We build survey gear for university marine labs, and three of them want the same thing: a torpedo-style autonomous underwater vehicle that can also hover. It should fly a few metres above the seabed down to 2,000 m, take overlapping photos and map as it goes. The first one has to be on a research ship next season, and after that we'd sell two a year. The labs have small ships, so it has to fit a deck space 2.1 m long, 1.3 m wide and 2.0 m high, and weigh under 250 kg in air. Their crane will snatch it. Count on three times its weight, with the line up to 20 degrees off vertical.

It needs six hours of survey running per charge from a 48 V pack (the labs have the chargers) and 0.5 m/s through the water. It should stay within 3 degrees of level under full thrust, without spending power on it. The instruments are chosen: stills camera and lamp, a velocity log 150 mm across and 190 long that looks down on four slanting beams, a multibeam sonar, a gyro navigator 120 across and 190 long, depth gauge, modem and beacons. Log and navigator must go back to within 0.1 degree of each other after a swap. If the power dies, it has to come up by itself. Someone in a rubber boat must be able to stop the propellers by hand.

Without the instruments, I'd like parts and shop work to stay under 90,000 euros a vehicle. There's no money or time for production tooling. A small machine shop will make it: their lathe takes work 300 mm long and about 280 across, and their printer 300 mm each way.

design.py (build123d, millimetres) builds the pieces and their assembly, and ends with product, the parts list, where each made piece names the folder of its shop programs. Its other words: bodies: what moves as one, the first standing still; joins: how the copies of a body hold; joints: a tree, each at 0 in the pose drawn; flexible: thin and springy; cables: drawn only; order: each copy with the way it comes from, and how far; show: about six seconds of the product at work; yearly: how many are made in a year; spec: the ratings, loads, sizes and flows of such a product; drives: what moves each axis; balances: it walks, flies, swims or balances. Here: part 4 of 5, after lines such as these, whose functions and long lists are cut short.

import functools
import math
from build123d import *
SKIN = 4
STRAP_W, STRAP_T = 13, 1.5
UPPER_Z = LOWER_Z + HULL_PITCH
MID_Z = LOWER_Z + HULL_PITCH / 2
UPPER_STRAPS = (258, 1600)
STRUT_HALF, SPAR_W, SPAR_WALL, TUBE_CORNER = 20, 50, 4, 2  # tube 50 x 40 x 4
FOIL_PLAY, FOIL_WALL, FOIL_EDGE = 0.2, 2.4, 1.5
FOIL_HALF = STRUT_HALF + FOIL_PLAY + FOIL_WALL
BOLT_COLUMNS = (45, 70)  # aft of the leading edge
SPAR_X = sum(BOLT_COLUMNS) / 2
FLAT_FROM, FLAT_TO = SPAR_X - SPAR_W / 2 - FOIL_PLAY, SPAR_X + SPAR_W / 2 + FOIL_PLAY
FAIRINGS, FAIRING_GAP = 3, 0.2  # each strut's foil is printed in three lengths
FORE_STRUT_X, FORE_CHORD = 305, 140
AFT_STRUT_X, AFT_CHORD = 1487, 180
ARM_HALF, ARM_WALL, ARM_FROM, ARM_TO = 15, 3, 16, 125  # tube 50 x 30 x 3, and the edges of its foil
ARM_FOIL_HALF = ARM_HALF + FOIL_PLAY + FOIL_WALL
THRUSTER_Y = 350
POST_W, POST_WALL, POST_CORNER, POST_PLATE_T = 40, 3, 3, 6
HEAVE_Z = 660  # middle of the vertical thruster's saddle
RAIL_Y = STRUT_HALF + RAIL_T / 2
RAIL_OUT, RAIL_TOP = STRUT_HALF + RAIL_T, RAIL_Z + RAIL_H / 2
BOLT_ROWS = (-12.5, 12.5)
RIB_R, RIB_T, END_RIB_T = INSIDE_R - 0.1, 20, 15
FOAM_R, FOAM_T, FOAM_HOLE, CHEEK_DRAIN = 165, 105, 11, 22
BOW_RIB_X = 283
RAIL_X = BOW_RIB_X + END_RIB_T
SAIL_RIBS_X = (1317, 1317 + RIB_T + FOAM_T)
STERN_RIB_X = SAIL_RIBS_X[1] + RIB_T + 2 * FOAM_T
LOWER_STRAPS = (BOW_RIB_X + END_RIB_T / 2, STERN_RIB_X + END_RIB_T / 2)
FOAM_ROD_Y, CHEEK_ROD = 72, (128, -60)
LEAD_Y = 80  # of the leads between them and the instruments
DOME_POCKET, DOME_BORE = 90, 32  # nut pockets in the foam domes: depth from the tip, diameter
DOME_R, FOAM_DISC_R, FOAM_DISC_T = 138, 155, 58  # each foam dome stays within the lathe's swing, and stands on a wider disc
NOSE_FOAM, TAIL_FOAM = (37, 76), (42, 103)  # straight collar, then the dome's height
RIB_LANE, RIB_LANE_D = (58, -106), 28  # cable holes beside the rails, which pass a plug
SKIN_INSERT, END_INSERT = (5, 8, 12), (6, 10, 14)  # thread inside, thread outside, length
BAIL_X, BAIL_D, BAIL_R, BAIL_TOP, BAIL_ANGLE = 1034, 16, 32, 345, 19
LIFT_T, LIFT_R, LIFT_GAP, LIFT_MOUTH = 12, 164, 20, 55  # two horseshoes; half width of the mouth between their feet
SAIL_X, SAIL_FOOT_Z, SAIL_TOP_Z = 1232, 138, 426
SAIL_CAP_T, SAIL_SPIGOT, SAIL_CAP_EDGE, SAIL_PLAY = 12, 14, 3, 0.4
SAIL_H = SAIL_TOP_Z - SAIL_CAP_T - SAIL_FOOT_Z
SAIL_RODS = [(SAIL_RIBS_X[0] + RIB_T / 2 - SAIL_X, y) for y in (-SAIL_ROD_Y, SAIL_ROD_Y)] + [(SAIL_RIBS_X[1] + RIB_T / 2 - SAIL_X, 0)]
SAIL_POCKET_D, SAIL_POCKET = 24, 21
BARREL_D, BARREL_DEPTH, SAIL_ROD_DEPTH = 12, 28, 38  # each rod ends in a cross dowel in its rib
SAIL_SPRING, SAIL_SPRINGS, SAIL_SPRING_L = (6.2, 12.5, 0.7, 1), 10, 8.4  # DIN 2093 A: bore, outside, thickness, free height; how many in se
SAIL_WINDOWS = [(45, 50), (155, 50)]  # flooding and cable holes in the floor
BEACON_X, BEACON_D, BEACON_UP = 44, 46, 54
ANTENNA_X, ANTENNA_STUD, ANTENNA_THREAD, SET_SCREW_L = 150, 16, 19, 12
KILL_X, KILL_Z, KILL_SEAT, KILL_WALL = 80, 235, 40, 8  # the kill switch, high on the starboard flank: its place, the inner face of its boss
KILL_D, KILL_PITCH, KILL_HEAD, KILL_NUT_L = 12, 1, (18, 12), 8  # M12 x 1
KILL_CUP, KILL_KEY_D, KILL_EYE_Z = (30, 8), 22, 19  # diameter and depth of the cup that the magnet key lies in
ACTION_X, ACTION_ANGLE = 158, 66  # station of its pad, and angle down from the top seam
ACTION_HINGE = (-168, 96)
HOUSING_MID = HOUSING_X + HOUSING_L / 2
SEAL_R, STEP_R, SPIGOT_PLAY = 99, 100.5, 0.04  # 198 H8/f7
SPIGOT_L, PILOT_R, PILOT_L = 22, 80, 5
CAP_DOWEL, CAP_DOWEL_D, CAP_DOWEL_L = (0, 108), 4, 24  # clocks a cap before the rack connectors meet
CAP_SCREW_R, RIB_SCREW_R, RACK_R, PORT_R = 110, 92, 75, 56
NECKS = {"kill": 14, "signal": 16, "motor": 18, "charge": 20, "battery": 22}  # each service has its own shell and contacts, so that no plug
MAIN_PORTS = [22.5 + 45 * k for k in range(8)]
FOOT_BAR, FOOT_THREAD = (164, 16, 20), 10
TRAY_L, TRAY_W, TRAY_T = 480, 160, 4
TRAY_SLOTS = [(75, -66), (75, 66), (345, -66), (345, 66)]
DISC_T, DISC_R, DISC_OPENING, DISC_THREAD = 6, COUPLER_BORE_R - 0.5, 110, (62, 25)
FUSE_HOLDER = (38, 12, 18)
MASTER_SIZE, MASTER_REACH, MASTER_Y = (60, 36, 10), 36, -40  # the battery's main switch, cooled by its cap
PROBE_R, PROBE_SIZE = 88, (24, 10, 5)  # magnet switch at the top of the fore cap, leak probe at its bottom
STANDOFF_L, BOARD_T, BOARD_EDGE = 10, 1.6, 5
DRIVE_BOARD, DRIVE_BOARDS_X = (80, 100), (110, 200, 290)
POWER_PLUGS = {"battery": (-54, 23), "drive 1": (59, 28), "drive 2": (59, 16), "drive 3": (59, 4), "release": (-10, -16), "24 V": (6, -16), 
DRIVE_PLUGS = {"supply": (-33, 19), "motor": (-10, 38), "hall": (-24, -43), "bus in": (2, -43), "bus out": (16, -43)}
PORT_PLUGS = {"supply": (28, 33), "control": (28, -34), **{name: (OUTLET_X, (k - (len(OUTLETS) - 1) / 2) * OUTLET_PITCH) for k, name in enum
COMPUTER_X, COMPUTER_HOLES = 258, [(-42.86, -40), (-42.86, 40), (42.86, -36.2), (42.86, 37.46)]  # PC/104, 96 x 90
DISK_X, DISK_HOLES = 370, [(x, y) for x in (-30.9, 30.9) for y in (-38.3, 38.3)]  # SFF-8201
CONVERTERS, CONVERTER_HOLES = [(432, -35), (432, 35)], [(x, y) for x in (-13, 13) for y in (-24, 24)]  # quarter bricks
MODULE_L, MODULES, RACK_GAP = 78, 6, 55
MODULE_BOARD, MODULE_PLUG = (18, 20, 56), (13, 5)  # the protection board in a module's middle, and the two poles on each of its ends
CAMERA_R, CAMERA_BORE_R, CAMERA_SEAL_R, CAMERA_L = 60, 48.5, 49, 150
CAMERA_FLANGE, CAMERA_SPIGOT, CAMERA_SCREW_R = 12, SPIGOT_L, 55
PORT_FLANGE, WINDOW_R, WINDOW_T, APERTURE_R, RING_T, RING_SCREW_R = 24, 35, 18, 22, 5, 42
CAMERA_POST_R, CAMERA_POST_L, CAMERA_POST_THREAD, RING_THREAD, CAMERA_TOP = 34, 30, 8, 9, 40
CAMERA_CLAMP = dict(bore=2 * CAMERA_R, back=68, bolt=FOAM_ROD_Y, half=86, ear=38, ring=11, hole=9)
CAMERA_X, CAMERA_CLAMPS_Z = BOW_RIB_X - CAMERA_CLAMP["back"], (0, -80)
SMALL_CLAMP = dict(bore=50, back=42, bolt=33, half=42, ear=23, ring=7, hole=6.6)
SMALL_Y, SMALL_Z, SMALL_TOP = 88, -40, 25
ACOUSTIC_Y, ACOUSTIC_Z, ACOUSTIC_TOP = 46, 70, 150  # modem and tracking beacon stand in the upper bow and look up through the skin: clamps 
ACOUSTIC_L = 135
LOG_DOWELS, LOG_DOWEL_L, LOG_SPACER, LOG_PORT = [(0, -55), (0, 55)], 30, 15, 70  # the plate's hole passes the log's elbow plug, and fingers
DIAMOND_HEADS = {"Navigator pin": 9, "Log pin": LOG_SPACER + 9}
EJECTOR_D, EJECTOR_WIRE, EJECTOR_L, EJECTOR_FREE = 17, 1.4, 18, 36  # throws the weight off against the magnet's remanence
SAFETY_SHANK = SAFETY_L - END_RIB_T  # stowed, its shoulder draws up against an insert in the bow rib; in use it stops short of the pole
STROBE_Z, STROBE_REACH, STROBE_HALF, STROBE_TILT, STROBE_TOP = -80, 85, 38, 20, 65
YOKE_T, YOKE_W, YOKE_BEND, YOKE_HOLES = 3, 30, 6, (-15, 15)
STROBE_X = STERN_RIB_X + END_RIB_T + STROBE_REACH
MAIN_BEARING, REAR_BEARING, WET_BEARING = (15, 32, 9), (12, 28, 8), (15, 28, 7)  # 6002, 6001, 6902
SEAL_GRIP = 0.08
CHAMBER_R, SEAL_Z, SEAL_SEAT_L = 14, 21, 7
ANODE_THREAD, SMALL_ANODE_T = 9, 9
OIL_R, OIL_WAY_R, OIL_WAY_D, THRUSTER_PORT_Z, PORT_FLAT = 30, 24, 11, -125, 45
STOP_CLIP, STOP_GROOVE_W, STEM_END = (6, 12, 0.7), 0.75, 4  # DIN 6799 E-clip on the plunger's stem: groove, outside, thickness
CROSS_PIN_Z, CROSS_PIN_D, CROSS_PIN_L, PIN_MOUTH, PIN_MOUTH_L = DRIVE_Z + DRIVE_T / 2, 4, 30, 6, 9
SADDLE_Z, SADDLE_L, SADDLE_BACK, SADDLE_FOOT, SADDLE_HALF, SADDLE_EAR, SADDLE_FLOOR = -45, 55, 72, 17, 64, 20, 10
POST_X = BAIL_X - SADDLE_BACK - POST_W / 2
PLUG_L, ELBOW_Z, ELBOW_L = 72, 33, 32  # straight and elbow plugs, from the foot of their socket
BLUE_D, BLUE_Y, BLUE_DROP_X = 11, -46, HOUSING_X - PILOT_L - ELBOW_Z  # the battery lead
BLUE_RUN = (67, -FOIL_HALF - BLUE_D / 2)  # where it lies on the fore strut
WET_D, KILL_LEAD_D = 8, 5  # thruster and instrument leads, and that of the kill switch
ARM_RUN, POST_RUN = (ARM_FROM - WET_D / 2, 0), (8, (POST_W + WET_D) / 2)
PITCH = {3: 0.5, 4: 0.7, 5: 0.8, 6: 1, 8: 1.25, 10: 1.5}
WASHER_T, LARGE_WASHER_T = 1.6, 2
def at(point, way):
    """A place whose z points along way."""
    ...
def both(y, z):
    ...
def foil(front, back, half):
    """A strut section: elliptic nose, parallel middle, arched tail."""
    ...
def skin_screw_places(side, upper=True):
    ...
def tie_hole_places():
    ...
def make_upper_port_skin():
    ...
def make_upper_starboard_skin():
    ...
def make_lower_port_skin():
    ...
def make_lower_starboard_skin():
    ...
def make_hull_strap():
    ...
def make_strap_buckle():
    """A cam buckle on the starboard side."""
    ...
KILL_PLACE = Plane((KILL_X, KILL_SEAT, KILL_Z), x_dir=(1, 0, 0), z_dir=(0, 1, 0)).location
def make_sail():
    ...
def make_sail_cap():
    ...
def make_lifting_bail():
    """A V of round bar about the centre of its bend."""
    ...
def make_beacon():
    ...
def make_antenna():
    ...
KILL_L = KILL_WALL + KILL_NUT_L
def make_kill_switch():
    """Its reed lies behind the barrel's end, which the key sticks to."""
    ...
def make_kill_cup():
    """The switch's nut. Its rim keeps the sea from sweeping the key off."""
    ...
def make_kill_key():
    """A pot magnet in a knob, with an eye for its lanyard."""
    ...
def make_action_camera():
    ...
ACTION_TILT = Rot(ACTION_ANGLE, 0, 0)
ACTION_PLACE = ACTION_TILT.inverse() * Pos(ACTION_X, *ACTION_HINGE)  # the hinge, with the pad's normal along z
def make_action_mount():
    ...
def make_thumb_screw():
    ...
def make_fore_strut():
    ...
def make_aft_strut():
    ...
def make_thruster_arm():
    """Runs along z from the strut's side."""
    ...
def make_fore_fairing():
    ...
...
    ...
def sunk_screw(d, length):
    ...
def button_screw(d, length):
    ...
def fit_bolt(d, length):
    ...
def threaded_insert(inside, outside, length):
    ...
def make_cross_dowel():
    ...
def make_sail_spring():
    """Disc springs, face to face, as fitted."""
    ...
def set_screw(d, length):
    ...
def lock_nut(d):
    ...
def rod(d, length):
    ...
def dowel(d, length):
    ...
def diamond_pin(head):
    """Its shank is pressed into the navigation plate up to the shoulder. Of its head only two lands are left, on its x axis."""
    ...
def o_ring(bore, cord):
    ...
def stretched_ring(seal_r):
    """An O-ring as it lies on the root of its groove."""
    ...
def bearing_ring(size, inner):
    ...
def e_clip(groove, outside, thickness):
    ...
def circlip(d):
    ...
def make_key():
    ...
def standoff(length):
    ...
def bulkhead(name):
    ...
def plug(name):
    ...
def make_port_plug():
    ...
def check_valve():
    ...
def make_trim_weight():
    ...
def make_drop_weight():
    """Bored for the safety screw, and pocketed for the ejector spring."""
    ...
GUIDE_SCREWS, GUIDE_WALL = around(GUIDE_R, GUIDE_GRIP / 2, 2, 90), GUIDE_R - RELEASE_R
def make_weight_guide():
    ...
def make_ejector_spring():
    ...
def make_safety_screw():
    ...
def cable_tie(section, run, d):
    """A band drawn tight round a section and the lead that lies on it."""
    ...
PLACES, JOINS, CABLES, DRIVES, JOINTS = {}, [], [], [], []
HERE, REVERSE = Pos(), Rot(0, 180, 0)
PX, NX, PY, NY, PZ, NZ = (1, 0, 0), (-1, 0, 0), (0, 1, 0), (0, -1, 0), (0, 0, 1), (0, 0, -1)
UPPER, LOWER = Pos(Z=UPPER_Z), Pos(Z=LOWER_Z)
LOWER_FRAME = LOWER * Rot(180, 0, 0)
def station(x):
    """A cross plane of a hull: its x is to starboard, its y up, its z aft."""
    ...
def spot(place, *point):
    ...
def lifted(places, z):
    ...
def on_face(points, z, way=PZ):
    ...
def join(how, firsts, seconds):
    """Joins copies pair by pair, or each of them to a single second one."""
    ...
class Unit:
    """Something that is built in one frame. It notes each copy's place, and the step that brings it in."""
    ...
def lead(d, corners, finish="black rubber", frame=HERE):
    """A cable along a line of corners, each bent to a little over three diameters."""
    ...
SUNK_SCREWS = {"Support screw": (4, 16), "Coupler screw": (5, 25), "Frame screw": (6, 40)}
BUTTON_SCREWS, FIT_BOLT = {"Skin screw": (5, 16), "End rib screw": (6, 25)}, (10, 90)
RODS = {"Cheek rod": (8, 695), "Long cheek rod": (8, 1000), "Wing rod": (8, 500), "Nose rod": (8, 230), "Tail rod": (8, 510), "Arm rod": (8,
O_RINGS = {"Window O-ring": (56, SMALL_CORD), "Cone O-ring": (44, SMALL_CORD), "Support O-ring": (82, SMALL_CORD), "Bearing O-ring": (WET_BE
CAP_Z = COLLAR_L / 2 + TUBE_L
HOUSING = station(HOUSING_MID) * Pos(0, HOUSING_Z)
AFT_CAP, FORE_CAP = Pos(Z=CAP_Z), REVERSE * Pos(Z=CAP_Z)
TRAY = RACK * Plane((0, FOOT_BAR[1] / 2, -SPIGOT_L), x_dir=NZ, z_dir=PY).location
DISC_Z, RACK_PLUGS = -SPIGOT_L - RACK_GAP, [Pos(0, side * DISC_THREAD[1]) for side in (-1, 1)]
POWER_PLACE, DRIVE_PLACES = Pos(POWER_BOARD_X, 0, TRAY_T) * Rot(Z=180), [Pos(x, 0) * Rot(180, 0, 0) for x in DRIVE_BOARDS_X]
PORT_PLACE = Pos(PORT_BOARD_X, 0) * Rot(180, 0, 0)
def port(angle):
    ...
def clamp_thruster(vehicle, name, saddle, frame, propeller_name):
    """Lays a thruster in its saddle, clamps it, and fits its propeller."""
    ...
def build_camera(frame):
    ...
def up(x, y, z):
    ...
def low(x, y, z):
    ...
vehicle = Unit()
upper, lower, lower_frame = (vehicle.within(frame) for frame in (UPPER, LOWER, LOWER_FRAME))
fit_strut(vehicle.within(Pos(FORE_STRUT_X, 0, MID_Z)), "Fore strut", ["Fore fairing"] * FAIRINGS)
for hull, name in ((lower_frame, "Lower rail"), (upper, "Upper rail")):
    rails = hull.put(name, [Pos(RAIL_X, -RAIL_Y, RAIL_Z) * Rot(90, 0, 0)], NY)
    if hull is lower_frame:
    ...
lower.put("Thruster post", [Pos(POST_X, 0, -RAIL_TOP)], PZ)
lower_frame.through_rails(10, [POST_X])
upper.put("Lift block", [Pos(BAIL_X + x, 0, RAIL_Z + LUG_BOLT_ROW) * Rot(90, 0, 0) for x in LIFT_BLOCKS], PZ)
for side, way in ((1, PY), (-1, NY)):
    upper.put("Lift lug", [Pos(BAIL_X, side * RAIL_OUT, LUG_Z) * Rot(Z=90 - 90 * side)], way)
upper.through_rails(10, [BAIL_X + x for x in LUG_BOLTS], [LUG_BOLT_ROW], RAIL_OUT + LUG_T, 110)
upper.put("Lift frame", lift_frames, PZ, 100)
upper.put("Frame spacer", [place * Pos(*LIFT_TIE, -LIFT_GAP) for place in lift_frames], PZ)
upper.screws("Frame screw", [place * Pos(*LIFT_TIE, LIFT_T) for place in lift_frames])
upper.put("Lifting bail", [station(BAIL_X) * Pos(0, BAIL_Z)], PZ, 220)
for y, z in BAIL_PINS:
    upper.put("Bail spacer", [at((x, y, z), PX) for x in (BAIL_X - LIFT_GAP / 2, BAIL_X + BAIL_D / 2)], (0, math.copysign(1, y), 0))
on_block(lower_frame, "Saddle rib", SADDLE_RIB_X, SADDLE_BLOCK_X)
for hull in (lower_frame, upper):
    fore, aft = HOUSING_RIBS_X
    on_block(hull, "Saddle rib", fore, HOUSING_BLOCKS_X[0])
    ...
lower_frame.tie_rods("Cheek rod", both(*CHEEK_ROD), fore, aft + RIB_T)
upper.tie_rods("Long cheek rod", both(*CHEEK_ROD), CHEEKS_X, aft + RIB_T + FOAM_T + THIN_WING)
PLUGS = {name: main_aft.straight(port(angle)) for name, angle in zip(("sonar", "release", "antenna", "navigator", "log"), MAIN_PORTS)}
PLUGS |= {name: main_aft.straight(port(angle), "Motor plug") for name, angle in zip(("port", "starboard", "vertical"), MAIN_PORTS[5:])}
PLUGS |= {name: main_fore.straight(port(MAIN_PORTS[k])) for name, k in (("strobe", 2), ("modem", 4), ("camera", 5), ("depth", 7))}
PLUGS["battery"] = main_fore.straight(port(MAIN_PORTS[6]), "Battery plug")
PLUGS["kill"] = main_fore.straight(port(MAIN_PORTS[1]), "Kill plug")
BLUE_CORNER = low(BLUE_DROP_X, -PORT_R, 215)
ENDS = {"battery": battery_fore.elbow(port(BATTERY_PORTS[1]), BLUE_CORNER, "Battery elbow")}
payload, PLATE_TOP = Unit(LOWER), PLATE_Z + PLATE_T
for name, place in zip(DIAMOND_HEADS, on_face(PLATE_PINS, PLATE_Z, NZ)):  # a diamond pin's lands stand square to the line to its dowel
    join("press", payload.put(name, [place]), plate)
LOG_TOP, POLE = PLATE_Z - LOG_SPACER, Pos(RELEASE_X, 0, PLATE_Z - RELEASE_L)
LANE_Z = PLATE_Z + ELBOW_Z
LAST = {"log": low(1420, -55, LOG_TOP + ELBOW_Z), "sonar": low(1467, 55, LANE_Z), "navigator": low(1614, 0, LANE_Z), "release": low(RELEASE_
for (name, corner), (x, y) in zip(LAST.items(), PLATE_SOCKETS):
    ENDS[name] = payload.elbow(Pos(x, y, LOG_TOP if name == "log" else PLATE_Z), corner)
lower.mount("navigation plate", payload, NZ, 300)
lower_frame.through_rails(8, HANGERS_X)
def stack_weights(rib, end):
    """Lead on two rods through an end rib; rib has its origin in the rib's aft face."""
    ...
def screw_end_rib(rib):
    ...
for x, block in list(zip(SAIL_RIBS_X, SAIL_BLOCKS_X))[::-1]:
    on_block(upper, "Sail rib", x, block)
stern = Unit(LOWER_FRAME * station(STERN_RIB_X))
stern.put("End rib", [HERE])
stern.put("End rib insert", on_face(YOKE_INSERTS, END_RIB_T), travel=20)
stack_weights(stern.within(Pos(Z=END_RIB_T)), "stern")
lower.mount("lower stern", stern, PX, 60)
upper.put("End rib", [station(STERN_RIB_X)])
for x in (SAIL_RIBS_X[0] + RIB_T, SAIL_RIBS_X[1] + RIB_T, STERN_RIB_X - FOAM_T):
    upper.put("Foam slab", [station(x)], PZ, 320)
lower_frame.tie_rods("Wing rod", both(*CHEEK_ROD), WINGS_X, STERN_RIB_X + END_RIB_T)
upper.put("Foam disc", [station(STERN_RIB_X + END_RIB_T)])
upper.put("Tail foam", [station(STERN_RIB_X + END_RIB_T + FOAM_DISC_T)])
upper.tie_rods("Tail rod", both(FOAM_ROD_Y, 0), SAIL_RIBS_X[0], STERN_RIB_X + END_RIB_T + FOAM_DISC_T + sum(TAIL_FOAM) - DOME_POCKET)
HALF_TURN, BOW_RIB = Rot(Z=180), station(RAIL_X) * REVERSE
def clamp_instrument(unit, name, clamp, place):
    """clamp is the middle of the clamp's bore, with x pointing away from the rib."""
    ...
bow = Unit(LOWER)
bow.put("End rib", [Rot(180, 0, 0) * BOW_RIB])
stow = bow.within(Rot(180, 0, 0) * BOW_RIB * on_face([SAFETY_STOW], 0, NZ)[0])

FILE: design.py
stow.put("End rib insert", [HERE], travel=20)
stack_weights(bow.within(Rot(180, 0, 0) * station(RAIL_X)), "bow")
camera_clamps = [Pos(CAMERA_X, 0, z - RIB_T / 2) for z in CAMERA_CLAMPS_Z]
bow.put("Camera saddle", camera_clamps, NX)
bow.mount("camera", build_camera(LOWER * Pos(CAMERA_X, 0, CAMERA_TOP)), NX, 100)
bow.put("Camera clamp", [place * HALF_TURN for place in camera_clamps], NX)
bow.screws("Screw M8x140", [place * HALF_TURN * bolt for place in camera_clamps for bolt in clamp_bolt_places(CAMERA_CLAMP, CAMERA_CLAMP["ear"])], "Washer M8")
bow.screws("Lock nut M8", [place * bolt for place in camera_clamps for bolt in clamp_bolt_places(CAMERA_CLAMP, RAIL_X - CAMERA_X)], "Washer M8")
GAUGE = Pos(RAIL_X + SMALL_CLAMP["back"], -SMALL_Y, SMALL_TOP)
clamp_instrument(bow, "Depth gauge", GAUGE * Pos(Z=SMALL_Z - SMALL_TOP), GAUGE)
LAST |= {"camera": low(FORE_STRUT_X + 13, 0, CAMERA_TOP + CAMERA_FLANGE + ELBOW_Z), "depth": low(FORE_STRUT_X + 24, -9, SMALL_TOP + ELBOW_Z)}
ENDS["camera"] = bow.elbow(Pos(CAMERA_X, 0, CAMERA_TOP + CAMERA_FLANGE), LAST["camera"])
ENDS["depth"] = bow.elbow(GAUGE, LAST["depth"])
stow.put("Safety screw", [Pos(Z=SAFETY_SHANK)], travel=25)  # stowed behind the hand hole for the dive
lower.mount("lower bow", bow, NX, 200)

bow = Unit(UPPER)
bow.put("End rib", [BOW_RIB])
for name, y in (("Tracking beacon", -ACOUSTIC_Y), ("Modem", ACOUSTIC_Y)):
    foot = Pos(BOW_RIB_X - SMALL_CLAMP["back"], y, ACOUSTIC_TOP - ACOUSTIC_L) * Rot(180, 0, 0)
    clamp_instrument(bow, name, Pos(BOW_RIB_X - SMALL_CLAMP["back"], y, ACOUSTIC_Z) * HALF_TURN, foot)
LAST["modem"] = up(BOW_RIB_X - 8, 5, ACOUSTIC_TOP - ACOUSTIC_L - ELBOW_Z)
ENDS["modem"] = bow.elbow(foot, LAST["modem"])
bow.put("Bow slab", [station(BOW_RIB_X - FOAM_T)], NX, 120)
nose = bow.within(station(BOW_RIB_X - FOAM_T) * REVERSE)
nose.put("Foam disc", [HERE])
nose.put("Nose foam", [Pos(Z=FOAM_DISC_T)])
bow.tie_rods("Nose rod", both(FOAM_ROD_Y, 0), BOW_RIB_X - FOAM_T - FOAM_DISC_T - sum(NOSE_FOAM) + DOME_POCKET, RAIL_X, NX)
upper.mount("upper bow", bow, NX, 100)
for hull in (lower_frame, upper):
    screw_end_rib(hull.within(BOW_RIB))

# ---- Strobe
lower.put("Strobe yoke", [Pos(STERN_RIB_X + END_RIB_T, 0, STROBE_Z) * Rot(Z=-90)], PX)
lower.screws("Screw M6x16", [at((STERN_RIB_X + END_RIB_T + YOKE_T, y, STROBE_Z), PX) for y in YOKE_HOLES])
strobe = lower.within(Pos(STROBE_X, 0, STROBE_Z) * Rot(Y=STROBE_TILT))
strobe.put("Strobe", [HERE], PX)
strobe.screws("Screw M6x12", [at((0, side * (STROBE_HALF + YOKE_T), 0), (0, side, 0)) for side in (-1, 1)])
LAST["strobe"] = spot(strobe.frame, 0, -LEAD_Y, STROBE_TOP + ELBOW_Z)
ENDS["strobe"] = strobe.elbow(Pos(Z=STROBE_TOP), LAST["strobe"])

# ---- Sail
sail = upper.within(Pos(SAIL_X, 0, SAIL_FOOT_Z))
sail.put("Sail", [HERE])
kill = sail.within(KILL_PLACE)
switch = kill.put("Kill switch", [HERE], path=[(0, -KILL_L - 2, 0), (0, 0, 80)])
kill.put("Kill cup", [Pos(Z=KILL_WALL)], travel=20)
sail.put("Sail rod", on_face(SAIL_RODS, RODS["Sail rod"][1] - SAIL_ROD_DEPTH), travel=340)
sail_top = Unit(sail.frame * Pos(Z=SAIL_H))
sail_top.put("Sail cap", [HERE])
sail_top.put("Beacon", [Pos(BEACON_X, 0, SAIL_CAP_T)], PZ, 170)
sail_top.put("Beacon set screw", [at((BEACON_X, side * (BEACON_D / 2 + SET_SCREW_L), -SAIL_SPIGOT / 2), (0, side, 0)) for side in (-1, 1)])
sail_top.put("Antenna", [Pos(ANTENNA_X, 0, -SAIL_SPIGOT)], NZ)
sail.mount("sail top", sail_top, PZ, 150)
# The springs are drawn down 1.6, to 490 N a rod. Cold and depth shorten the sail by 0.9, which leaves 210 N; the sun lengthens it by 0.4, to 600 N.
pockets = on_face(SAIL_RODS, SAIL_H + SAIL_CAP_T - SAIL_POCKET)
sail.screws("Sail spring", pockets, "Wide washer")
sail.screws("Lock nut M6", lifted(pockets, WASHER_T + SAIL_SPRING_L), "Wide washer")

# ---- Arms and thrusters
vehicle.put("Arm rod", [at((AFT_STRUT_X + x, RODS["Arm rod"][1] / 2, MID_Z), PY) for x in BOLT_COLUMNS], travel=340)
ARM_X = AFT_STRUT_X + SPAR_X
ARMS = {name: Plane((AFT_STRUT_X, 0, MID_Z), x_dir=PX, z_dir=(0, side, 0)).location for name, side in (("port", -1), ("starboard", 1))}
SADDLES = {name: Plane((ARM_X, side * THRUSTER_Y, MID_Z), x_dir=(0, side, 0), z_dir=PX).location for name, side in (("port", -1), ("starboard", 1))}
for name, arm in ARMS.items():
    tube = vehicle.put("Thruster arm", [arm * Pos(SPAR_X, 0, STRUT_HALF)], travel=300)
    join("glue", vehicle.put("Arm fairing", [arm * Pos(Z=FOIL_HALF + FOIL_PLAY / 2)], travel=300), tube)
    seat = vehicle.within(SADDLES[name])
    seat.put("Thruster saddle", [HERE], PX)
    seat.screws("Lock nut M8", saddle_bolt_places(), "Washer M8")
for name, hand in (("port", "Left-hand propeller"), ("starboard", "Right-hand propeller")):
    frame = SADDLES[name] * Pos(Z=-SADDLE_Z)
    clamp_thruster(vehicle, name, SADDLES[name], frame, hand)
    ENDS[name] = vehicle.within(frame).straight(THRUSTER_PORT, "Motor plug")
seat = vehicle.within(Pos(BAIL_X, 0, HEAVE_Z))
seat.put("Thruster saddle", [HERE], PX)
seat.put("Screw M8x70", saddle_bolt_places(), travel=160)
seat.put("Post plate", [Plane((-SADDLE_BACK - POST_W, 0, 0), x_dir=PZ, z_dir=NX).location])
seat.screws("Lock nut M8", [at((-SADDLE_BACK - POST_W - POST_PLATE_T, 0, row), NX) for row in BOLT_ROWS])
frame = seat.frame * Pos(Z=-SADDLE_Z) * Rot(Z=-90)
clamp_thruster(vehicle, "vertical", seat.frame, frame, "Right-hand propeller")
LAST["vertical"] = spot(frame, -PORT_FLAT - ELBOW_Z, 0, THRUSTER_PORT_Z - ELBOW_L - 25)
ENDS["vertical"] = vehicle.within(frame).elbow(THRUSTER_PORT, LAST["vertical"], "Motor elbow")
join("tie", vehicle.put("Arm tie", [arm * Pos(Z=z) for arm in ARMS.values() for z in (50, 140)], in_place="tied"), ["Arm fairing-1"] * 2 + ["Arm fairing-2"] * 2)
join("tie", vehicle.put("Strut tie", [Pos(FORE_STRUT_X, 0, MID_Z + z) for z in (-170, 0, 170)], in_place="tied"), [f"Fore fairing-{k + 1}" for k in range(FAIRINGS)])
join("tie", lower.put("Post tie", [Pos(POST_X, 0, 240)], in_place="tied"), ["Thruster post-1"])

# ---- Skins, straps, drop weight, action camera and kill key
for hull, level, straps in ((lower, "Lower", LOWER_STRAPS), (upper, "Upper", UPPER_STRAPS)):
    skins = hull.put(f"{level} port skin", [HERE], NY, 200) + hull.put(f"{level} starboard skin", [HERE], PY, 200)
    hull.screws("Skin screw", [place for side in (-1, 1) for place in skin_screw_places(side, hull is upper)])
    for place in [station(x - STRAP_W / 2) for x in straps]:
        strap = hull.put("Hull strap", [place], in_place="wound")
        join("tie", strap * 2, skins)
        join("clamp", hull.put("Strap buckle", [place], PY, 30), strap)
ballast = Unit(LOWER * POLE)
join("magnet", ballast.put("Drop weight", [HERE]), ["Weight release-1"])  # an electromagnet, which holds only while it is fed; the weight is hung on before each launch
ballast.put("Ejector spring", [Pos(Z=-EJECTOR_L)], PZ, 30)
lower.mount("drop weight", ballast, NZ, 120)
join("glue", upper.put("Action mount", [ACTION_TILT * Pos(ACTION_PLACE.position)]), ["Upper port skin-1"])
action = upper.within(Pos(ACTION_X, *ACTION_HINGE))
action.put("Action camera", [HERE], (0, -0.6, 0.8))
action.put("Thumb screw", [at((7.5, 0, 0), PX)])
join("magnet", kill.put("Kill key", [Pos(Z=KILL_L)], travel=30), switch)  # a tug at its lanyard, by hand or boat hook, stops the propellers

# Supply rails
#   48 V: six 13S2P modules in parallel (2.9 kWh) > 25 A fuse > battery switch > blue lead, two contacts a pole > power board, 20 A fuse
#   The battery switch conducts only while the battery key is in and the blue lead's pilot contact is mated; it cuts off on an earth leak
#   The charger takes the key's place, and feeds the modules through a diode and the second fuse, so its socket is never live
#   The blue lead's small cores carry the pilot, an alarm line (the battery's leak probe, a hot module) to the supervisor, and RS-485 to the computer
#   48 V, 15 A: main relay > thruster relay > a 10 A fuse for each of the three drive boards; precharge through a slow 0.375 A fuse and 44 ohms
#   12 V, 0.125 A fuse: kill lead > kill switch on the sail, closed by its magnet key > coils of the thruster and precharge relays
#   Pulling the key or cutting its lead drops both relays and clears a latch; so does a leak or the watchdog drop them. Putting the key back starts nothing:
#   the operator's command sets the latch and begins the precharge, and a comparator holds the thruster relay off until the drives have 92 % of the battery's voltage
#   24 V, 4 A: main relay > first converter > port board > velocity log, sonar, navigator, modem, camera, depth gauge, antenna and a spare, each by its own wet lead
#   Each of these eight outlets has a 2 A fuse and an electronic breaker that limits at 1.2 A and then cuts off; the computer can turn any of them off and on again
#   5 V, 10 A: main relay > second converter > computer and disk
#   48 V, 2 A fuse: main relay > transistor > strobe; the camera's exposure output > power board's buffer > sync core of the strobe's lead
#   48 V, 0.5 A fuse, ahead of the main relay: transistor > release magnet. The supervisor lets the weight go on command, a leak, an alarm or a lost
#   heartbeat, with all else still running, and only once the depth gauge has shown a dive; a dead battery lets it go too
#   12 V and 5 V standby, 0.5 A fuse: the power board's supervisor, with magnet switch and leak probe
#   Beacon, tracking beacon and action camera have cells of their own
# All signal sockets share one pin-out (0 V, 24 V, switched 48 V, sync, two data pairs), so that leads swapped among them do no harm.
# Each drive board feeds one motor (10.5 A, limited to 13 A) and reads its Hall sensors, filtered, through one 8-core wet lead. No brakes.
# All that leaves by the aft cap passes the two rack connectors, which part when the tray is drawn out.


def wet_lead(name, corners, d=WET_D, finish="black rubber"):
    """From a housing's plug, straight out of its boot, round the corners, to the plug at the far end."""
    start = PLUGS[name]
    out = start + (math.copysign(2.6 * d, start.X - HOUSING_MID), 0, 0)
    lead(d, [start, out, *corners, *([LAST[name]] if name in LAST else []), ENDS[name]], finish)


def aft_lane(y, z, drop_x, drop_y):
    """Through the tunnel in the foam to the mouth of the aft strut."""
    return [up(SAIL_RIBS_X[0] - 30, y, z), up(SAIL_RIBS_X[1] - 40, y, z), up(drop_x, drop_y, z)]


for name, side in (("port", -1), ("starboard", 1)):
    x = AFT_STRUT_X + ARM_RUN[0]
    wet_lead(name, [*aft_lane(side * 4.5, -79, x, side * 4.5), (x, side * 4.5, MID_Z), (x, side * 160, MID_Z), (ENDS[name].X, side * 212, MID_Z)])
DROP_X = AFT_STRUT_X + FLAT_TO + FOIL_WALL + WET_D / 2 + 1  # in the foil's tail, just behind its web
wet_lead("log", [*aft_lane(-14, -68, DROP_X, -7), low(DROP_X, -7, 84), low(1550, -55, 84)])
wet_lead("sonar", [*aft_lane(9, -68, DROP_X, 7), low(DROP_X, 7, LANE_Z), low(1550, 55, LANE_Z)])
wet_lead("navigator", aft_lane(-5, -56, 1614, 0))
on_post = (POST_X + POST_RUN[0], POST_RUN[1])
wet_lead("vertical", [*aft_lane(20, -58, 1587, 3), low(1587, 3, 88), low(1578, 72, 88), low(1240, 72, 88), low(1185, RIB_LANE[0], -RIB_LANE[1]), low(POST_X + 29, RIB_LANE[0], -RIB_LANE[1]), low(POST_X + 29, RIB_LANE[0], 180), low(*on_post, 222), low(*on_post, 262)])
wet_lead("release", [up(1275, 42, 10), *aft_lane(31, -70, 1586, 11), low(1586, 11, 96), low(1594, LEAD_Y, 96)], 6)
wet_lead("camera", [up(360, 0, -44), up(*LAST["camera"][:2], -50)])
wet_lead("depth", [up(*LAST["depth"][:2], -20)])
wet_lead("modem", [up(RAIL_X + 12, 8, ACOUSTIC_TOP - ACOUSTIC_L - ELBOW_Z)])
in_nose, along_hull = (FORE_STRUT_X + 24, 9), (-RIB_LANE[0] - 9, -RIB_LANE[1])  # the strobe's lead passes the lower ribs' port holes
wet_lead("strobe", [up(*in_nose, 30), low(*in_nose, 88), low(410, *along_hull), low(1600, *along_hull), low(1650, -LEAD_Y, 70), low(1720, -LEAD_Y, 70)], 6)
on_strut = (FORE_STRUT_X + BLUE_RUN[0], BLUE_RUN[1])
wet_lead("battery", [up(RAIL_X + 8, BLUE_Y, -55), up(RAIL_X + 8, BLUE_Y, -157), up(266, BLUE_Y, -232), up(on_strut[0], -35, -272), up(*on_strut, -345), low(*on_strut, 330), BLUE_CORNER], BLUE_D, "blue rubber")
ENDS["kill"] = spot(kill.frame, 0, KILL_HEAD[0] / 2, -KILL_HEAD[1] / 2)
on_rail, past_lugs, in_window = (RAIL_Y, RAIL_TOP + KILL_LEAD_D), (LIFT_MOUTH - KILL_LEAD_D, -95), (SAIL_X + SAIL_WINDOWS[0][0], 14)  # under the housing, on the starboard side
wet_lead("kill", [up(380, 30, 45), up(380, 66, -70), up(450, *RIB_LANE), up(525, *RIB_LANE), up(600, *on_rail), up(918, *on_rail), up(962, *past_lugs), up(1105, *past_lugs), up(1130, RIB_LANE[0], -101), up(1180, RIB_LANE[0], -101), up(1250, 72, -30), up(1250, 72, 50), up(*in_window, 110), up(*in_window, 190), (ENDS["kill"].X, ENDS["kill"].Y, UPPER_Z + 270)], KILL_LEAD_D)
ENDS["antenna"] = spot(sail_top.frame, ANTENNA_X, 0, -SAIL_SPIGOT - 80)
wet_lead("antenna", [up(SAIL_X + SAIL_WINDOWS[0][0], 0, 110), up(SAIL_X + SAIL_WINDOWS[0][0], 0, 190), up(SAIL_X + ANTENNA_X, 0, 260)], 6)

# Inside the main housing. Places count along the tray, aft from the fore cap: y up, z to port from the tray's underside.
IN_MAIN = UPPER * HOUSING * FORE_CAP * TRAY
STACK_FORE, STACK_AFT, CARDS_Z = COMPUTER_X - 48, COMPUTER_X + 48, (13, 28, 43)
(SLOT_FORE, SLOT_Y), SLOT_AFT = TRAY_SLOTS[1], TRAY_SLOTS[3][0]
MOTORS_Z, SIGNALS_Z = (side * DISC_THREAD[1] - FOOT_BAR[1] / 2 for side in (-1, 1))  # the two rack connectors
PLUGS_X, SOCKETS_X = TRAY_L + DISC_T, 2 * (CAP_Z - SPIGOT_L) - RACK_GAP - DISC_T


def dry_lead(d, finish, *corners):
    lead(d, corners, finish + " plastic", IN_MAIN)


def pigtail(k, end=FORE_CAP, out=18, aside=0):
    """From a socket's shank through its port, and a little way into the housing."""
    return [spot((FORE_CAP * TRAY).inverse() * end * port(MAIN_PORTS[k]), aside, 0, z) for z in (-13, -CAP_TOP - SPIGOT_L - out)]


def plug_on(place, pin, height, z):
    """Down from z to a board's connector."""
    top = spot(place, *pin, STANDOFF_L + BOARD_T + height)
    return [Vector(top.X, top.Y, z), top]


def power_plug(name, z, height=7):
    return plug_on(POWER_PLACE, POWER_PLUGS[name], height, z)

def drive_plug(k, name, z, height=7, pin=(0, 0)):
    return plug_on(DRIVE_PLACES[k], shifted([DRIVE_PLUGS[name]], *pin)[0], height, z)


def port_plug(name, z, height=7):
    return plug_on(PORT_PLACE, PORT_PLUGS[name], height, z)


def to_stack(k, z):
    """From under the tray through its aft slot to one of the computer's cards."""
    x = SLOT_AFT + 8 * k
    return [(x, -SLOT_Y, z), (x, -SLOT_Y, CARDS_Z[k + 1]), (x - 12, -30, CARDS_Z[k + 1]), (STACK_AFT, -30, CARDS_Z[k + 1])]


def to_rack(y, z):
    return [(TRAY_L - 20, y, z), (PLUGS_X, y, z)]


def from_rack(k, y, z, aside=0):
    """From the back of a rack socket to a port of the aft cap."""
    return [(SOCKETS_X, y, z), (SOCKETS_X + 18, y, z), *pigtail(k, AFT_CAP, 12, aside)[::-1]]


def over_power_board(y):
    return [(185, y, 62), (195, y, CARDS_Z[2]), (STACK_FORE, y, CARDS_Z[2])]


dry_lead(6, "red", *pigtail(6, out=25), (50, -58, 20), (115, -58, 20), (145, -45, 54), *power_plug("battery", 54, 15.6))
dry_lead(2, "grey", *pigtail(6, out=8, aside=4.3), (20, -50, 40), (44, -34, 70), (140, 30, 70), *power_plug("status", 58))
dry_lead(3, "orange", *pigtail(2, out=22), (50, 40, -58), (88, 48, -58), (99, SLOT_Y, -26), (99, SLOT_Y, 38), *power_plug("strobe", 38, 11))
dry_lead(2, "white", *pigtail(5, out=14, aside=3.5), (SLOT_FORE, -56, -22), (SLOT_FORE + 20, -SLOT_Y, -22), (SLOT_FORE + 20, -SLOT_Y, 38), (108, -45, 57), *power_plug("sync", 57))
dry_lead(2, "orange", *power_plug("release", 42, 11)[::-1], (200, 52, 36), (335, 52, 36), (430, 38, 24), *to_rack(38, SIGNALS_Z))
dry_lead(2, "orange", *from_rack(1, 38, SIGNALS_Z))
for k, (port_number, z) in enumerate(((7, -36), (6, -42), (5, -48))):
    x, y = SLOT_FORE + 12 * (k - 1), 14 - 24 * k
    dry_lead(4, "red", *power_plug(f"drive {k + 1}", 56 - 6 * k, 10.5)[::-1], (x, SLOT_Y - 16, 56 - 6 * k), (x, SLOT_Y, 20), (x, SLOT_Y, -22), (x, SLOT_Y - 16, z), *drive_plug(k, "supply", z, 10.5))
    dry_lead(5, "black", *drive_plug(k, "motor", -60, 28, (10, 2))[::-1], (DRIVE_BOARDS_X[k] + 45, y, -60), (420, y, -60), *to_rack(y, MOTORS_Z))
    dry_lead(2.5, "grey", *drive_plug(k, "hall", -52, pin=(5, 0))[::-1], (DRIVE_BOARDS_X[k] + 45, y + 10, -52), (420, y + 10, -52), *to_rack(y + 10, MOTORS_Z))
    dry_lead(5, "black", *from_rack(port_number, y, MOTORS_Z, -2))
    dry_lead(2.5, "grey", *from_rack(port_number, y + 10, MOTORS_Z, 3))
    onward = drive_plug(k + 1, "bus in", -28) if k < 2 else [(SLOT_AFT - 15, SLOT_Y, -28), (SLOT_AFT - 15, SLOT_Y, CARDS_Z[1]), (SLOT_AFT - 15, 36, CARDS_Z[1]), (STACK_AFT, 36, CARDS_Z[1])]
    dry_lead(2.5, "grey", *drive_plug(k, "bus out", -28)[::-1], *onward)
for k, (name, (x, y)) in enumerate(zip(("24 V", "5 V"), CONVERTERS)):
    slot = SLOT_AFT + 8 * k
    dry_lead(3, "red", *power_plug(name, 53 - 5 * k, 11)[::-1], (165, 30, 53 - 5 * k), (190, 58, 48 - 5 * k), (220 - 8 * k, 60, 22 - 8 * k), (slot - 30, SLOT_Y, 22 - 8 * k), (slot, SLOT_Y, 22 - 8 * k), (slot, SLOT_Y, -26 - 5 * k), (x - 10, y, -26 - 5 * k), (x - 10, y, -13))
    dry_lead(3, "yellow", (x + 10, y, -13), (x + 10, y, -36 - 5 * k), *(to_stack(k, -41) if k else port_plug("supply", -36, 11)))
dry_lead(3, "blue", *port_plug("control", -36)[::-1], *to_stack(0, -36))
for name, port_number, y in (("antenna", 2, 43), ("sonar", 0, 39), ("navigator", 3, 35), ("log", 4, 31)):  # 24 V to the aft cap
    dry_lead(2, "yellow", *port_plug(name, -46)[::-1], (445, y, -46), *to_rack(y, MOTORS_Z))
    dry_lead(2, "yellow", *from_rack(port_number, y, MOTORS_Z, 3.5))
for k, (name, port_number) in enumerate((("spare", 3), ("modem", 4), ("camera", 5), ("depth", 7))):  # and along the drive boards to the fore cap
    z = -45 + 5 * k
    up_the_slot = [(SLOT_FORE + 26, -SLOT_Y - 4, z), (SLOT_FORE + 26, -SLOT_Y - 4, 30)] if name == "depth" else []
    dry_lead(2, "yellow", *port_plug(name, z)[::-1], (305, -55, z), (125, -55, z), *up_the_slot, *pigtail(port_number, out=14, aside=-3.5)[::-1])
for port_number, y in ((0, 8), (2, 22), (3, -6), (4, -20)):  # sonar, antenna, navigator, velocity log
    dry_lead(3, "grey", (STACK_AFT, y, CARDS_Z[2]), (420, y, CARDS_Z[2]), *to_rack(y, SIGNALS_Z))
    dry_lead(3, "grey", *from_rack(port_number, y, SIGNALS_Z))
for port_number, y in ((0, 15), (7, 8)):  # deck data, depth gauge
    dry_lead(3, "grey", *pigtail(port_number), (50, y, 62), *over_power_board(y))
for port_number, x, y in ((3, -20, 1), (4, -8, -6), (5, 4, -13)):  # spare, modem, camera
    dry_lead(3, "grey", *pigtail(port_number, out=26), (SLOT_FORE + x, -SLOT_Y, -36), (SLOT_FORE + x, -SLOT_Y, 34), (SLOT_FORE + x + 6, y, 62), *over_power_board(y))
dry_lead(3, "blue", (DISK_X - 35, 0, 9), (DISK_X - 45, 0, 9), (STACK_AFT + 8, 0, CARDS_Z[0]), (STACK_AFT, 0, CARDS_Z[0]))
dry_lead(2.5, "grey", *power_plug("computer", 34)[::-1], (185, 32, 34), (198, 32, CARDS_Z[1]), (STACK_FORE, 32, CARDS_Z[1]))
dry_lead(2.5, "white", *pigtail(1), (45, 40, 64), (95, 40, 64), (125, 52, 58), *power_plug("kill", 52))
probe = lambda side: [(x, side * PROBE_R, -FOOT_BAR[1] / 2) for x in (PROBE_SIZE[2], 14)]
dry_lead(2, "white", *probe(1), (24, 80, 20), (45, 76, 30), (108, 76, 30), (116, 58, 44), *power_plug("switch", 44))
dry_lead(2, "white", *probe(-1), (24, -78, 20), (36, -26, 66), (115, 30, 66), *power_plug("leak", 54))

# Inside the battery housing the supply and the charging lead each pass the switch and a fuse; the modules are linked in parallel, board to board
IN_BATTERY, FUSE_SIDE = LOWER_FRAME * HOUSING * FORE_CAP, (DISC_THREAD[0] - FUSE_HOLDER[1] / 2, DISC_Z + FUSE_HOLDER[2] - 8)
BOARD_TOPS = [DISC_Z - DISC_T - k * MODULE_L - (MODULE_L - MODULE_BOARD[2]) / 2 for k in range(MODULES)]
MASTER_TOP, LOOP_Z, STATUS = -SPIGOT_L - MASTER_SIZE[2], -SPIGOT_L - 30, (MODULE_PLUG[0] + 4, 0)


def battery_lead(d, finish, *corners):
    lead(d, corners, finish + " plastic", IN_BATTERY)


for side, colour in ((-1, "red"), (1, "black")):
    pole, (fuse, turn) = (MODULE_PLUG[0], side * MODULE_PLUG[1]), FUSE_SIDE
    battery_lead(5, "red", (side * PORT_R, 0, CAP_TOP - 13), (side * PORT_R, 0, LOOP_Z), (side * 22, MASTER_Y, LOOP_Z), (side * 22, MASTER_Y, MASTER_TOP))
    battery_lead(5, "red", (side * 10, MASTER_Y, MASTER_TOP), (side * 10, MASTER_Y, turn), (side * fuse, -12, turn))
    battery_lead(5, "red", (side * fuse, 6, turn), (*pole, turn), (*pole, BOARD_TOPS[0]))
    for above, below in zip(BOARD_TOPS, BOARD_TOPS[1:]):
        battery_lead(4, colour, (*pole, above - MODULE_BOARD[2]), (*pole, below))
for above, below in zip(BOARD_TOPS, BOARD_TOPS[1:]):  # the modules' thermistors and protection state
    battery_lead(2, "grey", (*STATUS, above - MODULE_BOARD[2]), (*STATUS, below))
battery_lead(2, "grey", (*STATUS, BOARD_TOPS[0]), (*STATUS, LOOP_Z + 6), (4, MASTER_Y + 12, LOOP_Z + 6), (4, MASTER_Y + 12, MASTER_TOP))
battery_lead(2, "white", (-9, PROBE_R, -SPIGOT_L - PROBE_SIZE[2]), (-9, PROBE_R, LOOP_Z + 10), (-14, 60, LOOP_Z + 10), (-4, MASTER_Y + 12, LOOP_Z + 10), (-4, MASTER_Y + 12, MASTER_TOP))

lead(2.5, [up(ACTION_X - 10, -174, 88), up(ACTION_X + 20, -174, 86), up(235, -160, 72), up(285, -156, 76), up(303, -152, 80), up(306, -140, 74)], "yellow cord")  # the action camera's lanyard
lead(2.5, [up(ACTION_X + 22, -176, 86), up(ACTION_X + 42, -172, 72)], "yellow cord")  # the tail of its knot
lead(2, [(-29, -5.6, 26), (-34, -6, 15), (-29, -5.6, 4)], "blue cord", sail_top.frame * Pos(BEACON_X, 0, SAIL_CAP_T))  # ties the beacon's switch magnet on
lead(2.5, [(0, 0, KILL_L + KILL_EYE_Z), *[(x, y, KILL_L + z) for x, y, z in ((17, 0, KILL_EYE_Z), (22, 70, 0), (0, 100, -2), (-22, 70, 0), (-17, 0, KILL_EYE_Z))], (0, 0, KILL_L + KILL_EYE_Z)], "red cord", kill.frame)  # the kill key's lanyard
first, second = (UPPER * place for place in tie_hole_places())
lead(2.5, [spot(first, 0, 0, -SKIN - 1), spot(first, 0, 0, 4), spot(second, 0, 0, 4), spot(second, 0, 0, -SKIN - 1)], "yellow cord")


def placed(name, piece):
    return [place * piece for place in PLACES[name]]


if __name__ == "__main__":
    assembly = Compound(children=[
        *placed("Upper port skin", make_upper_port_skin()),  # Upper port skin
        *placed("Upper starboard skin", make_upper_starboard_skin()),  # Upper starboard skin
        *placed("Lower port skin", make_lower_port_skin()),  # Lower port skin
        *placed("Lower starboard skin", make_lower_starboard_skin()),  # Lower starboard skin
        *placed("Sail", make_sail()),  # Sail
        *placed("Sail cap", make_sail_cap()),  # Sail cap
        *placed("Lifting bail", make_lifting_bail()),  # Lifting bail
        *placed("Fore strut", make_fore_strut()),  # Fore strut
        *placed("Aft strut", make_aft_strut()),  # Aft strut
        *placed("Thruster arm", make_thruster_arm()),  # Thruster arm
        *placed("Fore fairing", make_fore_fairing()),  # Fore fairing
        *placed("Aft fairing", make_aft_fairing()),  # Aft fairing
        *placed("Middle fairing", make_middle_fairing()),  # Middle fairing
        *placed("Arm fairing", make_arm_fairing()),  # Arm fairing
        *placed("Thruster post", make_thruster_post()),  # Thruster post
        *placed("Post plate", make_post_plate()),  # Post plate
        *placed("Upper rail", make_upper_rail()),  # Upper rail
        *placed("Lower rail", make_lower_rail()),  # Lower rail
        *placed("Lift block", make_lift_block()),  # Lift block
        *placed("Lift lug", make_lift_lug()),  # Lift lug
        *placed("Rail block", make_rail_block()),  # Rail block
        *placed("Hanger", make_hanger()),  # Hanger
        *placed("Lift frame", make_lift_frame()),  # Lift frame
        *placed("Navigation plate", make_navigation_plate()),  # Navigation plate
        *placed("Tray", make_tray()),  # Tray
        *placed("Tray foot", make_tray_foot()),  # Tray foot
        *placed("End rib", make_end_rib()),  # End rib
        *placed("Housing rib", make_housing_rib()),  # Housing rib
        *placed("Saddle rib", make_saddle_rib()),  # Saddle rib
        *placed("Sail rib", make_sail_rib()),  # Sail rib
        *placed("End disc", make_end_disc()),  # End disc
        *placed("Camera saddle", make_camera_saddle()),  # Camera saddle
        *placed("Camera clamp", make_camera_clamp()),  # Camera clamp
        *placed("Instrument saddle", make_instrument_saddle()),  # Instrument saddle
        *placed("Instrument clamp", make_instrument_clamp()),  # Instrument clamp
        *placed("Foam slab", make_foam_slab()),  # Foam slab
        *placed("Foam cheek", make_foam_cheek()),  # Foam cheek
        *placed("Bow slab", make_bow_slab()),  # Bow slab
        *placed("Full cheek", make_full_cheek()),  # Full cheek
        *placed("Bow cheek", make_bow_cheek()),  # Bow cheek
        *placed("Lift cheek", make_lift_cheek()),  # Lift cheek
        *placed("Short cheek", make_short_cheek()),  # Short cheek
        *placed("Foam wing", make_foam_wing()),  # Foam wing
        *placed("Thin wing", make_thin_wing()),  # Thin wing
        *placed("Foam disc", make_foam_disc()),  # Foam disc
        *placed("Nose foam", make_nose_foam()),  # Nose foam
        *placed("Tail foam", make_tail_foam()),  # Tail foam
        *placed("Housing tube", make_housing_tube()),  # Housing tube
        *placed("Housing coupler", make_housing_coupler()),  # Housing coupler
        *placed("Rack runner", make_rack_runner()),  # Rack runner
        *placed("Main cap", make_main_cap()),  # Main cap
        *placed("Battery cap", make_battery_cap()),  # Battery cap
        *placed("Blind cap", make_blind_cap()),  # Blind cap
        *placed("Camera tube", make_camera_tube()),  # Camera tube
        *placed("Camera cap", make_camera_cap()),  # Camera cap
        *placed("Port cap", make_port_cap()),  # Port cap
        *placed("Window ring", make_window_ring()),  # Window ring
        *placed("Strobe yoke", make_strobe_yoke()),  # Strobe yoke
        *placed("Drop weight", make_drop_weight()),  # Drop weight
        *placed("Weight guide", make_weight_guide()),  # Weight guide
        *placed("Ejector spring", make_ejector_spring()),  # Ejector spring
        *placed("Power board", make_power_board()),  # Power board
        *placed("Drive board", make_drive_board()),  # Drive board
        *placed("Port board", make_port_board()),  # Port board
        *placed("Motor housing", make_motor_housing()),  # Motor housing
        *placed("Output cone", make_output_cone()),  # Output cone
        *placed("Drive plate", make_drive_plate()),  # Drive plate
        *placed("Rotor hub", make_rotor_hub()),  # Rotor hub
        *placed("Thruster saddle", make_thruster_saddle()),  # Thruster saddle
        *placed("Saddle cap", make_saddle_cap()),  # Saddle cap
        *placed("Shaft", make_shaft()),  # Shaft
        *placed("Compensator spring", make_compensator_spring()),  # Compensator spring
        *placed("Rear support", make_rear_support()),  # Rear support
        *placed("Compensator dome", make_compensator_dome()),  # Compensator dome
        *placed("Plunger", make_plunger()),  # Plunger
        *placed("Spinner", make_spinner()),  # Spinner
        *placed("Hull strap", make_hull_strap()),  # Hull strap
        *placed("Strap buckle", make_strap_buckle()),  # Strap buckle
        *placed("Beacon", make_beacon()),  # Beacon
        *placed("Antenna", make_antenna()),  # Antenna
        *placed("Kill switch", make_kill_switch()),  # Kill switch
        *placed("Kill cup", make_kill_cup()),  # Kill cup
        *placed("Kill key", make_kill_key()),  # Kill key
        *placed("Action camera", make_action_camera()),  # Action camera
        *placed("Action mount", make_action_mount()),  # Action mount
        *placed("Thumb screw", make_thumb_screw()),  # Thumb screw
        *placed("Stator", make_stator()),  # Stator
        *placed("Windings", make_windings()),  # Windings
        *placed("Hall board", make_hall_board()),  # Hall board
        *placed("Rotor", make_rotor()),  # Rotor
        *placed("Seal head", make_seal_head()),  # Seal head
        *placed("Seal seat", sleeve(16.4, 2 * CHAMBER_R + SEAL_GRIP, SEAL_SEAT_L)),  # Seal seat
        *placed("Diaphragm", make_diaphragm()),  # Diaphragm
        *placed("Right-hand propeller", propeller(1)),  # Right-hand propeller
        *placed("Left-hand propeller", propeller(-1)),  # Left-hand propeller
        *placed("Bearing 6002 inner", bearing_ring(MAIN_BEARING, True)),  # Bearing 6002 inner
        *placed("Bearing 6002 outer", bearing_ring(MAIN_BEARING, False)),  # Bearing 6002 outer
        *placed("Bearing 6001 inner", bearing_ring(REAR_BEARING, True)),  # Bearing 6001 inner
        *placed("Bearing 6001 outer", bearing_ring(REAR_BEARING, False)),  # Bearing 6001 outer
        *placed("Bearing 6902 inner", bearing_ring(WET_BEARING, True)),  # Bearing 6902 inner
        *placed("Bearing 6902 outer", bearing_ring(WET_BEARING, False)),  # Bearing 6902 outer
        *placed("Circlip 15", circlip(15)),  # Circlip 15
        *placed("Circlip 17", circlip(17)),  # Circlip 17
        *placed("Stop clip", e_clip(*STOP_CLIP)),  # Stop clip
        *placed("Hub key", make_key()),  # Hub key
        *placed("Cross pin", dowel(CROSS_PIN_D, CROSS_PIN_L)),  # Cross pin
        *placed("Drive pin", dowel(4, 16)),  # Drive pin
        *placed("Plate dowel", dowel(5, 16)),  # Plate dowel
        *placed("Log dowel", dowel(5, LOG_DOWEL_L)),  # Log dowel
        *placed("Navigator pin", diamond_pin(DIAMOND_HEADS["Navigator pin"])),  # Navigator pin
        *placed("Log pin", diamond_pin(DIAMOND_HEADS["Log pin"])),  # Log pin
        *placed("Cap dowel", dowel(CAP_DOWEL_D, CAP_DOWEL_L)),  # Cap dowel
        *placed("Bore O-ring", stretched_ring(SEAL_R)),  # Bore O-ring
        *placed("Camera O-ring", stretched_ring(CAMERA_SEAL_R)),  # Camera O-ring
        *placed("Window O-ring", o_ring(*O_RINGS["Window O-ring"])),  # Window O-ring
        *placed("Cone O-ring", o_ring(*O_RINGS["Cone O-ring"])),  # Cone O-ring
        *placed("Support O-ring", o_ring(*O_RINGS["Support O-ring"])),  # Support O-ring
        *placed("Bearing O-ring", o_ring(*O_RINGS["Bearing O-ring"])),  # Bearing O-ring
        *placed("Socket", bulkhead("Socket")),  # Socket
        *placed("Motor socket", bulkhead("Motor socket")),  # Motor socket
        *placed("Battery outlet", bulkhead("Battery outlet")),  # Battery outlet
        *placed("Battery inlet", bulkhead("Battery inlet")),  # Battery inlet
        *placed("Charge socket", bulkhead("Charge socket")),  # Charge socket
        *placed("Kill socket", bulkhead("Kill socket")),  # Kill socket
        *placed("Straight plug", plug("Straight plug")),  # Straight plug
        *placed("Elbow plug", plug("Elbow plug")),  # Elbow plug
        *placed("Dummy plug", plug("Dummy plug")),  # Dummy plug
        *placed("Motor plug", plug("Motor plug")),  # Motor plug
        *placed("Motor elbow", plug("Motor elbow")),  # Motor elbow
        *placed("Battery plug", plug("Battery plug")),  # Battery plug
        *placed("Battery elbow", plug("Battery elbow")),  # Battery elbow
        *placed("Battery key", plug("Battery key")),  # Battery key
        *placed("Kill plug", plug("Kill plug")),  # Kill plug
        *placed("Port plug", make_port_plug()),  # Port plug
        *placed("Relief valve", check_valve()),  # Relief valve
        *placed("Fill valve", check_valve()),  # Fill valve
        *placed("Rack plug", make_rack_plug()),  # Rack plug
        *placed("Rack socket", make_rack_socket()),  # Rack socket
        *placed("Fuse holder", make_fuse_holder()),  # Fuse holder
        *placed("Battery switch", make_battery_switch()),  # Battery switch
        *placed("Battery module", make_battery_module()),  # Battery module
        *placed("Computer", make_computer()),  # Computer
        *placed("Disk", potted_unit((70, 100, 9.5), DISK_HOLES)),  # Disk
        *placed("Converter", potted_unit((37, 58, 13), CONVERTER_HOLES)),  # Converter
        *placed("Magnet switch", potted_unit(PROBE_SIZE)),  # Magnet switch
        *placed("Leak probe", potted_unit(PROBE_SIZE)),  # Leak probe
        *placed("Board standoff", standoff(STANDOFF_L)),  # Board standoff
        *placed("Camera standoff", standoff(CAMERA_POST_L)),  # Camera standoff
        *placed("Rack spacer", sleeve(6.4, 12, RACK_GAP)),  # Rack spacer
        *placed("Still camera", make_still_camera()),  # Still camera
        *placed("Window", revolved([(WINDOW_R - 0.5, 0), (WINDOW_R, 0.5), (WINDOW_R, WINDOW_T)])),  # Window
        *placed("Velocity log", make_velocity_log()),  # Velocity log
        *placed("Log spacer", sleeve(6.4, 16, LOG_SPACER)),  # Log spacer
        *placed("Sonar", make_sonar()),  # Sonar
        *placed("Navigator", make_navigator()),  # Navigator
        *placed("Weight release", make_weight_release()),  # Weight release
        *placed("Safety screw", make_safety_screw()),  # Safety screw
        *placed("Depth gauge", instrument([(8, -130), (10, -118), (25, -115), (25, 0)])),  # Depth gauge
        *placed("Modem", instrument([(14, -ACOUSTIC_L), (22, 7 - ACOUSTIC_L), (22, -95), (25, -92), (25, 0)])),  # Modem
        *placed("Tracking beacon", revolved([(14, -ACOUSTIC_L), (22, 7 - ACOUSTIC_L), (22, -105), (25, -102), (25, -2), (23, 0)])),  # Tracking beacon
        *placed("Strobe", make_strobe()),  # Strobe
        *placed("Anode", revolved([(20, 0), (20, 6), (16, 10)], [(3.3, 0), (3.3, 10)])),  # Anode
        *placed("Small anode", revolved([(13, 0), (13, 6), (10, SMALL_ANODE_T)], [(2.75, 0), (2.75, SMALL_ANODE_T)])),  # Small anode
        *placed("Rib insert", threaded_insert(*SKIN_INSERT)),  # Rib insert
        *placed("End rib insert", threaded_insert(*END_INSERT)),  # End rib insert
        *placed("Cross dowel", make_cross_dowel()),  # Cross dowel
        *placed("Sail spring", make_sail_spring()),  # Sail spring
        *placed("Trim weight", make_trim_weight()),  # Trim weight
        *placed("Bail spacer", sleeve(10.5, 20, (LIFT_GAP - BAIL_D) / 2)),  # Bail spacer
        *placed("Frame spacer", sleeve(6.4, 16, LIFT_GAP)),  # Frame spacer
        *placed("Arm tie", cable_tie(foil(ARM_FROM, ARM_TO, ARM_FOIL_HALF), ARM_RUN, WET_D)),  # Arm tie
        *placed("Strut tie", cable_tie(foil(0, FORE_CHORD, FOIL_HALF), BLUE_RUN, BLUE_D)),  # Strut tie
        *placed("Post tie", cable_tie(RectangleRounded(POST_W, POST_W, POST_CORNER), POST_RUN, WET_D)),  # Post tie
        *placed("Skin screw", button_screw(*BUTTON_SCREWS["Skin screw"])),  # Skin screw
        *placed("Fit bolt", fit_bolt(*FIT_BOLT)),  # Fit bolt
        *placed("Spinner screw", cap_screw(5, 30)),  # Spinner screw
        *placed("Beacon set screw", set_screw(6, SET_SCREW_L)),  # Beacon set screw
        *placed("Guide set screw", set_screw(3, GUIDE_WALL)),  # Guide set screw
        *placed("Washer M6", sleeve(6.4, 12, WASHER_T)),  # Washer M6
        *placed("Washer M8", sleeve(8.4, 16, WASHER_T)),  # Washer M8
        *placed("Wide washer", sleeve(6.4, 18, WASHER_T)),  # Wide washer
        *placed("Large washer", sleeve(8.4, 24, LARGE_WASHER_T)),  # Large washer
        *placed("Lock nut M6", lock_nut(6)),  # Lock nut M6
        *placed("Lock nut M8", lock_nut(8)),  # Lock nut M8
        *placed("Lock nut M10", lock_nut(10)),  # Lock nut M10
        *placed("Cheek rod", rod(*RODS["Cheek rod"])),  # Cheek rod
        *placed("Long cheek rod", rod(*RODS["Long cheek rod"])),  # Long cheek rod
        *placed("Wing rod", rod(*RODS["Wing rod"])),  # Wing rod
        *placed("Nose rod", rod(*RODS["Nose rod"])),  # Nose rod
        *placed("Tail rod", rod(*RODS["Tail rod"])),  # Tail rod
        *placed("Arm rod", rod(*RODS["Arm rod"])),  # Arm rod
        *placed("Sail rod", rod(*RODS["Sail rod"])),  # Sail rod
        *placed("Rack rod", rod(*RODS["Rack rod"])),  # Rack rod
        *placed("Trim rod", rod(*RODS["Trim rod"])),  # Trim rod
        *placed("Support screw", sunk_screw(*SUNK_SCREWS["Support screw"])),  # Support screw
        *placed("Coupler screw", sunk_screw(*SUNK_SCREWS["Coupler screw"])),  # Coupler screw
        *placed("Frame screw", sunk_screw(*SUNK_SCREWS["Frame screw"])),  # Frame screw
        *placed("End rib screw", button_screw(*BUTTON_SCREWS["End rib screw"])),  # End rib screw
        *placed("Screw M3x6", cap_screw(3, 6)),  # Screw M3x6
        *placed("Screw M3x8", cap_screw(3, 8)),  # Screw M3x8
        *placed("Screw M4x12", cap_screw(4, 12)),  # Screw M4x12
        *placed("Screw M4x20", cap_screw(4, 20)),  # Screw M4x20
        *placed("Screw M4x25", cap_screw(4, 25)),  # Screw M4x25
        *placed("Screw M4x35", cap_screw(4, 35)),  # Screw M4x35
        *placed("Screw M5x16", cap_screw(5, 16)),  # Screw M5x16
        *placed("Screw M5x30", cap_screw(5, 30)),  # Screw M5x30
        *placed("Screw M6x12", cap_screw(6, 12)),  # Screw M6x12

        *placed("Screw M6x16", cap_screw(6, 16)),  # Screw M6x16
        *placed("Screw M6x20", cap_screw(6, 20)),  # Screw M6x20
        *placed("Screw M6x35", cap_screw(6, 35)),  # Screw M6x35
        *placed("Screw M6x45", cap_screw(6, 45)),  # Screw M6x45
        *placed("Screw M6x70", cap_screw(6, 70)),  # Screw M6x70
        *placed("Screw M8x40", cap_screw(8, 40)),  # Screw M8x40
        *placed("Screw M8x55", cap_screw(8, 55)),  # Screw M8x55
        *placed("Screw M8x70", cap_screw(8, 70)),  # Screw M8x70
        *placed("Screw M8x90", cap_screw(8, 90)),  # Screw M8x90
        *placed("Screw M8x140", cap_screw(8, 140)),  # Screw M8x140
        *placed("Screw M10x60", cap_screw(10, 60)),  # Screw M10x60
        *placed("Screw M10x90", cap_screw(10, 90)),  # Screw M10x90
        *placed("Screw M10x110", cap_screw(10, 110)),  # Screw M10x110
    ])


def made(material, finish, *names, **more):
    return {name: {"folder": name.lower().replace(" ", "_"), "material": material, "finish": finish, **more} for name in names}


def bought(what, finish, material, grams, *threads):
    return {"bought": what, "finish": finish, "material": material, "grams": grams, **({"threads": list(threads)} if threads else {})}


def a4(what):
    return {"bought": what, "finish": "stainless steel", "material": STAINLESS}


def thread(male, d, pitch, start, end):
    return {"male": male, "d": d, "pitch": pitch, "from": list(start), "to": list(end)}


def tapped_in(d, places, depth):
    return [thread(False, d, PITCH[d], (x, y, 0), (x, y, depth)) for x, y in places]


def studs_in(places, depth):
    return [thread(False, 6, PITCH[6], place.position, spot(place, 0, 0, -depth)) for place in places]


def neck(x=0, z=0, service="signal", male=True):
    return thread(male, NECKS[service], 1.5, (x, 0, z + 10), (x, 0, z + 22))


ALUMINIUM, STAINLESS = "aluminium 6061-T6", "stainless steel 316"
YELLOW, ANODISED, HARD_ANODISED, BLACK = "#f6ce2a plastic", "anodised aluminium", "#6b665a anodised aluminium", "black plastic"
BAIL_GRADE = "duplex stainless steel 1.4462 (2205), cold-drawn bar, proof stress 650 MPa"
MOTOR = "frameless torque motor 85 x 23, bore 51, 2.4 N m, Hall sensors"
